**Kick-off: wafer boat for the 125 mm diffusion line**

The diffusion area needs a wafer boat: an open cradle that holds silicon wafers on edge in a horizontal tube furnace during oxidation, diffusion and annealing. Operators fill it from cassettes and move it with a lifting fork. We need 300 a year.

**Wafers**
- SEMI M1: 125 ±0.5 mm diameter, 0.625 mm thick, 18 g each, with one 42.5 mm flat. An aligner turns all flats upward before transfer.
- One lot is 24 wafers, at the cassette's 4.76 mm pitch.
- Wafers go in and out straight upward. The transfer tool may be 1 mm off along the row.
- Neighbouring wafers must stay at least 1 mm apart, whichever way they lean.

**Furnace**
- Up to 1,100 °C in oxygen, steam, nitrogen and some hydrogen chloride, at atmospheric pressure. Gas must reach both faces of every wafer.
- Nothing may shed metals or dopants onto the wafers.
- The boat stands in the paddle's round-bottomed trough: radius 73 mm, edges 26 mm above its lowest line.
- Loaded, everything must pass through a 165 mm circle centred on the trough's axis. Length along the furnace: 155 mm at most.
- Empty mass: 200 g at most, to limit the heat the boat takes up.

**Handling**
- The existing fork has two parallel, level, round tines, 6 mm in diameter and 128 mm between centres. It enters from the side of the furnace axis, above the trough's edges, and lifts the full boat.
- Operators will also set the empty boat on a flat bench.
- Cleaning is a dip of up to 5 minutes in 10% hydrofluoric acid, then a water rinse. No liquid may stay trapped.

Processes and suppliers are open.

---

**What the lot asks of the boat**

Twenty-four wafers at 18 g weigh 4.2 N. With a boat near 170 g, the fork lifts about 5.9 N; I size for 6 N, or 3 N a tine. These forces are small. Purity, creep at 1,100 °C and the lean of the wafers decide more.

**1. Fused quartz throughout**

Fused quartz is pure enough to touch wafers, serves long-term to 1,100 °C and can be flame-welded. Silicon carbide creeps less, but it needs shaped and fired blanks and cannot be flame-welded, which suits 300 a year poorly. I hold tensile stress in the quartz below 6.8 MPa. One glass in every piece avoids expansion mismatch at the welds.

**2. Four slotted rods: two carry, two steady**

Two low rods alone would carry the weight, but only about 2 mm of slot wall stands above the wafer's foot. With 0.44 mm of side play, the top could lean more than 20 mm and hit its neighbours. So a second pair holds the wafer higher up.

- The lower rods sit 14° either side of straight down. Each takes 0.52 of the wafer's weight, and the pair centres it.
- The upper rods sit at 64°. Their walls reach 37 mm above the foot, so the top leans 0.44 × 123/37 = 1.46 mm. Two wafers leaning together keep 4.76 − 0.625 − 2.9 = 1.2 mm between them.
- At 45° that height falls to 20 mm and neighbours would touch. At 80° the lifting tubes above the rods would stand higher than the wafer axis and block the arbor of the slotting wheel.

All four rods are 8 mm in diameter and 136 mm long, with centres 64.75 mm from the wafer axis.

**3. A slot that catches, centres and lets go**

Each slot is 3 mm deep, which leaves 5 mm of rod beneath it.

- The mouth is 3.3 mm wide, so it catches a wafer (3.3 − 0.625)/2 = 1.3 mm off line. Bevels at 30° steer it in, and 1.46 mm of land remains between mouths.
- Parallel walls 1.5 mm apart limit the lean.
- An 80° vee floor centres the foot, so that leaning neighbours start from the right pitch.

The floors' roots lie on a 127.5 mm circle. A square-edged 125 mm wafer rests on the vee 0.25 mm above the lower roots and clears the upper vee by (1.25 − 0.25) × (1 − cos 64°/cos 14°) = 0.55 mm. At 1,100 °C silicon grows about 0.5 mm on the diameter and quartz 0.07 mm. Centred in its slots, the largest wafer then still has about 0.3 mm. A leaning one can touch the side of the upper vee as it grows, so its freedom when hot is to be tested.

**4. Three bands in place of a shell or end plates**

A 3 mm shell under the rods, over the same arc as the bands and as long as the rods, would bring the boat to about 228 g and close its underside to gas. End plates would leave the lower rods unsupported over the whole row.

Three curved bands, 27 mm wide and 3 mm thick, stand at 51.5 mm centres. The rods span only 24.5 mm between them. Leaving out the middle band makes that 76 mm, and sag grows with the fourth power of span: about 90 times as much.

The bands' outer radius is 72.25 mm, 0.75 mm inside the trough's, and they keep the rods 3.5 mm off the paddle's surface. If the middle band takes half the lift, its bending stress is 1.5 N × 42.5 mm / 40.5 mm³ = 1.6 MPa.

**5. Two cross tubes for the fork**

Four short rings could take the tines, but their bores would have to be lined up in pairs. One straight tube at each end does that by itself and ties the two sides of the boat together.

The tubes are 9 mm outside with a 7 mm bore, at 128 mm centres. A 6 mm tine has 0.5 mm all round. A tine that bears only at mid-length gives 3 × 116/4 = 87 N·mm; over 45 mm³ that is 1.9 MPa. At 140 mm long, the tubes cover the upper rods and the band tips.

The upper rods carry the middle band to the tubes. With half the load at the middle and a quarter at each end band, the moment is 1.5 × 64 − 0.75 × 51.5 = 57 N·mm. Counting only a 5 mm round (12.3 mm³) beneath the slot gives 4.7 MPa, before the local rise at the slot's root. A rise of more than about 1.45 times would pass 6.8 MPa, so it must be worked out on the true section before release; if it does, the rods must be thicker.

**6. Slots ground after welding**

Slots cut in loose rods would have to stay aligned through twelve rod-to-band welds. I weld plain rods and grind all four in one set-up, so weld distortion does not reach the slot positions. A 125 mm wheel reaches the floors with its axis about 13.5 mm above the tubes; the arbor's radius must stay below that.

**Making 300 a year**

Moulds would not pay at this number. Everything starts as drawn or flat quartz stock; there are no bought finished parts.

- **Bands:** strip bent hot over a graphite former. This asks for one radius, an even wall and an arc under 180° (here 138°) so that the band leaves the former. Corners are rounded to 1.5 mm and edges fire-polished to 0.5 mm.
- **Rods:** stock cut to length, ends chamfered 0.3 mm. A vee wheel grinds the mouths and a formed diamond blade the walls and floors, both wet.
- **Tubes:** stock cut to length, rims fire-polished.
- **Welds:** a 0.5 mm root gap at the rod crossings, filled with quartz from the root outward.

**Building up the boat in the jig**

1. Clean all pieces and stand the three bands in a graphite jig.
2. Lower in the two lower rods and fuse them to each band.
3. Lower in the upper rods and fuse them, working on alternate sides.
4. Lay the tubes across on parallel mandrels, which keep the bores round. Fuse them to the upper rods and to the tips of the end bands.
5. Anneal the whole boat at 1,150 °C and inspect it for strain.
6. Grind the slots.
7. Try wafers at both ends and the middle, then clean and bag.

**Check against the brief**

| Target | Verdict |
|---|---|
| 24 wafers at 4.76 mm, straight in and out | Met; the upper rods lie below the wafer's widest point |
| Transfer error of 1 mm | Met: 1.3 mm |
| Neighbours 1 mm apart | Met when new: 1.2 mm. Missed once slots pass about 1.56 mm. Slots etched 0.1 mm wider leave 0.9 mm |
| 1,100 °C and the furnace gases | The glass is rated to 1,100 °C and withstands the gases; the boat's sag isn't shown: creep of rods and bands to be worked out for the hours at heat, and sag over life to be tested |
| No metals or dopants shed | Quartz only; cleanliness to be tested |
| Gas to both wafer faces | Open between wafers; evenness to be tested |
| Trough of 73 mm radius | Met: 72.25 mm |
| 165 mm circle | Met: about 148 mm, at the tube ends |
| Length 155 mm | Met: 137 mm over the tubes |
| Mass 200 g | Met: 166 g |
| Fork fit | Met: 7 mm bores at 128 mm; the tubes' undersides are 48 mm up, above the trough's edges |
| Lifting the full boat | Not yet shown: nominal stress about 4.7 MPa in the upper rods, against 6.8 MPa; slot roots and corner welds to be calculated, then proof-tested |
| Empty on a bench | Met, but it rocks; its centre of mass lies below the bands' centre of curvature, so it rights itself |
| Acid dip | Drains, since the tubes are open; acid slowly widens the slots |
| 300 a year | Suits stock glass and one jig; capacity to be confirmed |

Three limits on use remain, the first still open. The boat has no feet, so a full one belongs only in the trough: on a sloping bench it could roll far enough to spill. The buyer must say where it is filled; anywhere but the trough needs a cradle of the trough's radius. Flats must face up, because one facing an upper rod misses its slot and one facing down loses its proper seat. Slots need gauging through life, and a boat with slots wider than 1.56 mm must be retired.

design.py (build123d, millimetres) builds the pieces and their assembly, and ends with product, the parts list, where each made piece names the folder of its shop programs. Its other words: bodies: what moves as one, the first standing still; joins: how the copies of a body hold; order: each copy with the way it comes from, and how far; carries: the load of its use; yearly: how many are made in a year; spec: the ratings, loads, sizes and flows of such a product.

FILE: design.py
"""Fused quartz strap boat: holds 125 mm wafers on edge in a horizontal tube furnace."""
from math import cos, radians, sin, tan

from build123d import *


QUARTZ = "quartz glass"

# Wafer slots for the SEMI M1 125 mm wafer, 0.625 thick, at the SEMI E1 cassette's pitch and bottom width
WAFER_D = 125
FLOOR_PLAY = 2.5  # on the diameter: the largest wafer clears the upper floors when hot
SLOTS, PITCH = 24, 4.76
SLOT_W, SLOT_DEPTH = 1.5, 3  # between parallel walls, which limit the lean at the upper rods
SLOT_MOUTH, MOUTH_ANGLE = 3.3, 30  # entry bevels
ROOT_W, VEE_ANGLE = 0.2, 40  # a vee floor centres the wafer's foot, so that leaning neighbours stay apart
FLOOR_R = (WAFER_D + FLOOR_PLAY) / 2
SLOT_XS = [(i - (SLOTS - 1) / 2) * PITCH for i in range(SLOTS)]

# Rods: the lower pair carries the wafers, the upper pair keeps them upright; angles from straight down
ROD_D, ROD_L, ROD_CHAMFER = 8, 136, 0.3
LOWER_ANGLE, UPPER_ANGLE = 14, 64
ROD_ANGLES = (-LOWER_ANGLE, LOWER_ANGLE, -UPPER_ANGLE, UPPER_ANGLE)
ROOT_Z = ROD_D / 2 - SLOT_DEPTH
WALL_FOOT_Z = ROOT_Z + (SLOT_W - ROOT_W) / 2 / tan(radians(VEE_ANGLE))
WALL_TOP_Z = ROD_D / 2 - (SLOT_MOUTH - SLOT_W) / 2 / tan(radians(MOUTH_ANGLE))
ROD_CIRCLE_R = FLOOR_R + ROOT_Z
UPPER_Y = ROD_CIRCLE_R * sin(radians(UPPER_ANGLE))

# Welds: the jig holds plain stock a root gap apart, and quartz filler is fused in once, from the root outward
# The filler is drawn as part of rod and tube
WELD_NECK, WELD_FILLET = 0.5, 1
SEAM_L, FLANK_ANGLE = 26, 53  # rod to band
FLANK_Y = (ROD_D / 2 + WELD_FILLET) * sin(radians(FLANK_ANGLE))
FLANK_Z = -(ROD_D / 2 + WELD_FILLET) * cos(radians(FLANK_ANGLE))
SADDLE_D = 6.5  # tube to upper rod
TACK_D, TACK_L, TACK_FLARE, TACK_INSET = 2.6, 4, 10, 1.5  # tube to band tip

# Bands: their undersides lie in the trough of the furnace paddle
BAND_W, BAND_T, BAND_PITCH = 27, 3, 51.5
TIP_ANGLE, TIP_CORNER_R, BAND_EDGE_R = 69, 1.5, 0.5
BAND_XS = (-BAND_PITCH, 0, BAND_PITCH)
BAND_INNER_R = ROD_CIRCLE_R + ROD_D / 2 + WELD_NECK
BAND_R = BAND_INNER_R + BAND_T / 2
AXIS_Z = BAND_INNER_R + BAND_T
TIP_Y = BAND_R * sin(radians(TIP_ANGLE))
TIP_Z = AXIS_Z - BAND_R * cos(radians(TIP_ANGLE))

# Pickup tubes: the bores take a lifting fork
TUBE_D, TUBE_WALL, TUBE_L, RIM_R = 9, 1, 140, 0.4
TUBE_X = 64
SADDLE_DROP = TUBE_D / 2 + WELD_NECK + ROD_D / 2
TUBE_Z = AXIS_Z - ROD_CIRCLE_R * cos(radians(UPPER_ANGLE)) + SADDLE_DROP


def make_slotted_rod():
    """Along x, its slots toward the wafers' axis above it."""
    with BuildPart() as rod:
        with BuildSketch(Plane.YZ):
            Circle(ROD_D / 2)
        extrude(amount=ROD_L / 2, both=True)
        chamfer(rod.edges().filter_by(GeomType.CIRCLE), ROD_CHAMFER)

        # A weld seam with hollow flanks at each band
        with BuildSketch(*[Plane.YZ.offset(x) for x in BAND_XS]):
            Polygon((0, 0), (-FLANK_Y, FLANK_Z), (-FLANK_Y, -ROD_D), (FLANK_Y, -ROD_D), (FLANK_Y, FLANK_Z), align=None)
            with Locations((-FLANK_Y, FLANK_Z), (FLANK_Y, FLANK_Z)):
                Circle(WELD_FILLET, mode=Mode.SUBTRACT)
            with Locations((0, ROD_CIRCLE_R)):
                Circle(BAND_INNER_R, mode=Mode.INTERSECT)
        extrude(amount=SEAM_L / 2, both=True)

        # Slots: vee floor, parallel walls, bevelled mouth; the blade's arc along the floor is drawn straight
        side = [(ROOT_W / 2, ROOT_Z), (SLOT_W / 2, WALL_FOOT_Z), (SLOT_W / 2, WALL_TOP_Z), (SLOT_MOUTH / 2, ROD_D / 2)]
        with BuildSketch(Plane.XZ):
            with Locations(*[(x, 0) for x in SLOT_XS]):
                Polygon(*side, *[(-x, z) for x, z in reversed(side)], align=None)
        extrude(amount=ROD_D / 2, both=True, mode=Mode.SUBTRACT)
    return rod.part


def make_band():
    """Curved about the x axis, hanging below it."""
    with BuildPart() as band:
        with BuildSketch(Plane.XZ.rotated((-TIP_ANGLE, 0, 0))):
            with Locations((0, -BAND_R)):
                Rectangle(BAND_W, BAND_T)
        revolve(axis=Axis.X, revolution_arc=2 * TIP_ANGLE)
        fillet(band.edges().group_by(SortBy.LENGTH)[0], TIP_CORNER_R)

        # Edges and tips fire-polished
        fillet(band.faces().sort_by(SortBy.AREA)[-2:].edges(), BAND_EDGE_R)
    return band.part


def make_pickup_tube():
    """Along y, its welds below; the middle of the boat lies toward -x."""
    with BuildPart() as tube:
        with BuildSketch(Plane.XZ):
            Circle(TUBE_D / 2)
        extrude(amount=TUBE_L / 2, both=True)

        # Weld saddles on the upper rods
        with BuildSketch():
            with Locations((0, -UPPER_Y), (0, UPPER_Y)):
                Circle(SADDLE_D / 2)
        extrude(amount=-SADDLE_DROP)
        fillet(tube.edges(Select.NEW), WELD_FILLET)
        with Locations((0, -UPPER_Y, -SADDLE_DROP), (0, UPPER_Y, -SADDLE_DROP)):
            Cylinder(ROD_D / 2, TUBE_D, rotation=(0, 90, 0), mode=Mode.SUBTRACT)

        # Weld tacks, square on the tips of the end band
        tips = [Pos(-TACK_INSET, side * TIP_Y, TIP_Z - TUBE_Z) * Rot(side * (TIP_ANGLE - 90), 0, 0) for side in (-1, 1)]
        with BuildSketch(*tips):
            Circle(TACK_D / 2)
        extrude(amount=TACK_L, taper=-TACK_FLARE)

        # Bore and fire-polished rims
        with BuildSketch(Plane.XZ):
            Circle(TUBE_D / 2 - TUBE_WALL)
        extrude(amount=TUBE_L / 2, both=True, mode=Mode.SUBTRACT)
        fillet(tube.faces().filter_by(Axis.Y).edges(), RIM_R)
    return tube.part


if __name__ == "__main__":
    rod, band, tube = make_slotted_rod(), make_band(), make_pickup_tube()
    assembly = Compound(children=[
        *[Pos(x, 0, AXIS_Z) * band for x in BAND_XS],  # Band
        *[Pos(0, 0, AXIS_Z) * Rot(a, 0, 0) * Pos(0, 0, -ROD_CIRCLE_R) * rod for a in ROD_ANGLES],  # Slotted rod
        *[Rot(0, 0, a) * Pos(TUBE_X, 0, TUBE_Z) * tube for a in (180, 0)],  # Pickup tube
    ])

BANDS = [f"Band-{i + 1}" for i in range(len(BAND_XS))]
RODS = [f"Slotted rod-{i + 1}" for i in range(len(ROD_ANGLES))]
LOWER_RODS, UPPER_RODS = RODS[:2], RODS[2:]
TUBES = ["Pickup tube-1", "Pickup tube-2"]

product = {
    "name": "Quartz wafer boat",
    "yearly": 300,
    "pieces": {
        "Band": {"folder": "band", "material": QUARTZ, "finish": "clear"},
        "Slotted rod": {"folder": "slotted_rod", "material": QUARTZ, "finish": "clear"},  # slots and ends are frosted
        "Pickup tube": {"folder": "pickup_tube", "material": QUARTZ, "finish": "clear"},
    },
    # It has no feet: it stands in a paddle's trough or on sled rails, and would rock on a flat bench
    "bodies": {"boat": BANDS + RODS + TUBES},
    # Fused with a hydrogen-oxygen torch in a graphite jig, the tubes on mandrels that keep their bores round and parallel
    # The welded boat is annealed as one at 1150 C; then all four rods are slotted in one set-up
    "joins": [
        *[[r, b, "weld"] for r in RODS for b in BANDS],
        *[[t, r, "weld"] for t in TUBES for r in UPPER_RODS],
        [TUBES[0], BANDS[0], "weld"],
        [TUBES[-1], BANDS[-1], "weld"],
    ],
    "order": [
        {"put": BANDS},  # held apart by the jig until the rods are fused
        {"put": LOWER_RODS, "from": [0, 0, 1], "travel": 60},
        {"put": UPPER_RODS, "from": [0, 0, 1], "travel": 30},
        {"put": TUBES, "from": [0, 0, 1], "travel": 30},
    ],
    "carries": [{"on": LOWER_RODS, "newtons": 4.2}],  # a full load of wafers, 17.7 g each
    "spec": {
        "mates": [[UPPER_RODS[0], f"wafer slots {WAFER_D}", [SLOT_XS[0], 0, AXIS_Z], [1, 0, 0]]],
        "wafer": WAFER_D,
        "wetted": BANDS + RODS + TUBES,
        "meets": ["O2", "steam", "N2", "HCl"],
        "range_c": [20, 1100],
        "size": [2 * TUBE_X + TUBE_D, TUBE_L, round(TUBE_Z + TUBE_D / 2)],
        "grams": 166,
        "loads": [{"on": t, "newtons": 3, "way": [0, 0, 1]} for t in TUBES],  # each tine lifts half the full boat
    },
}
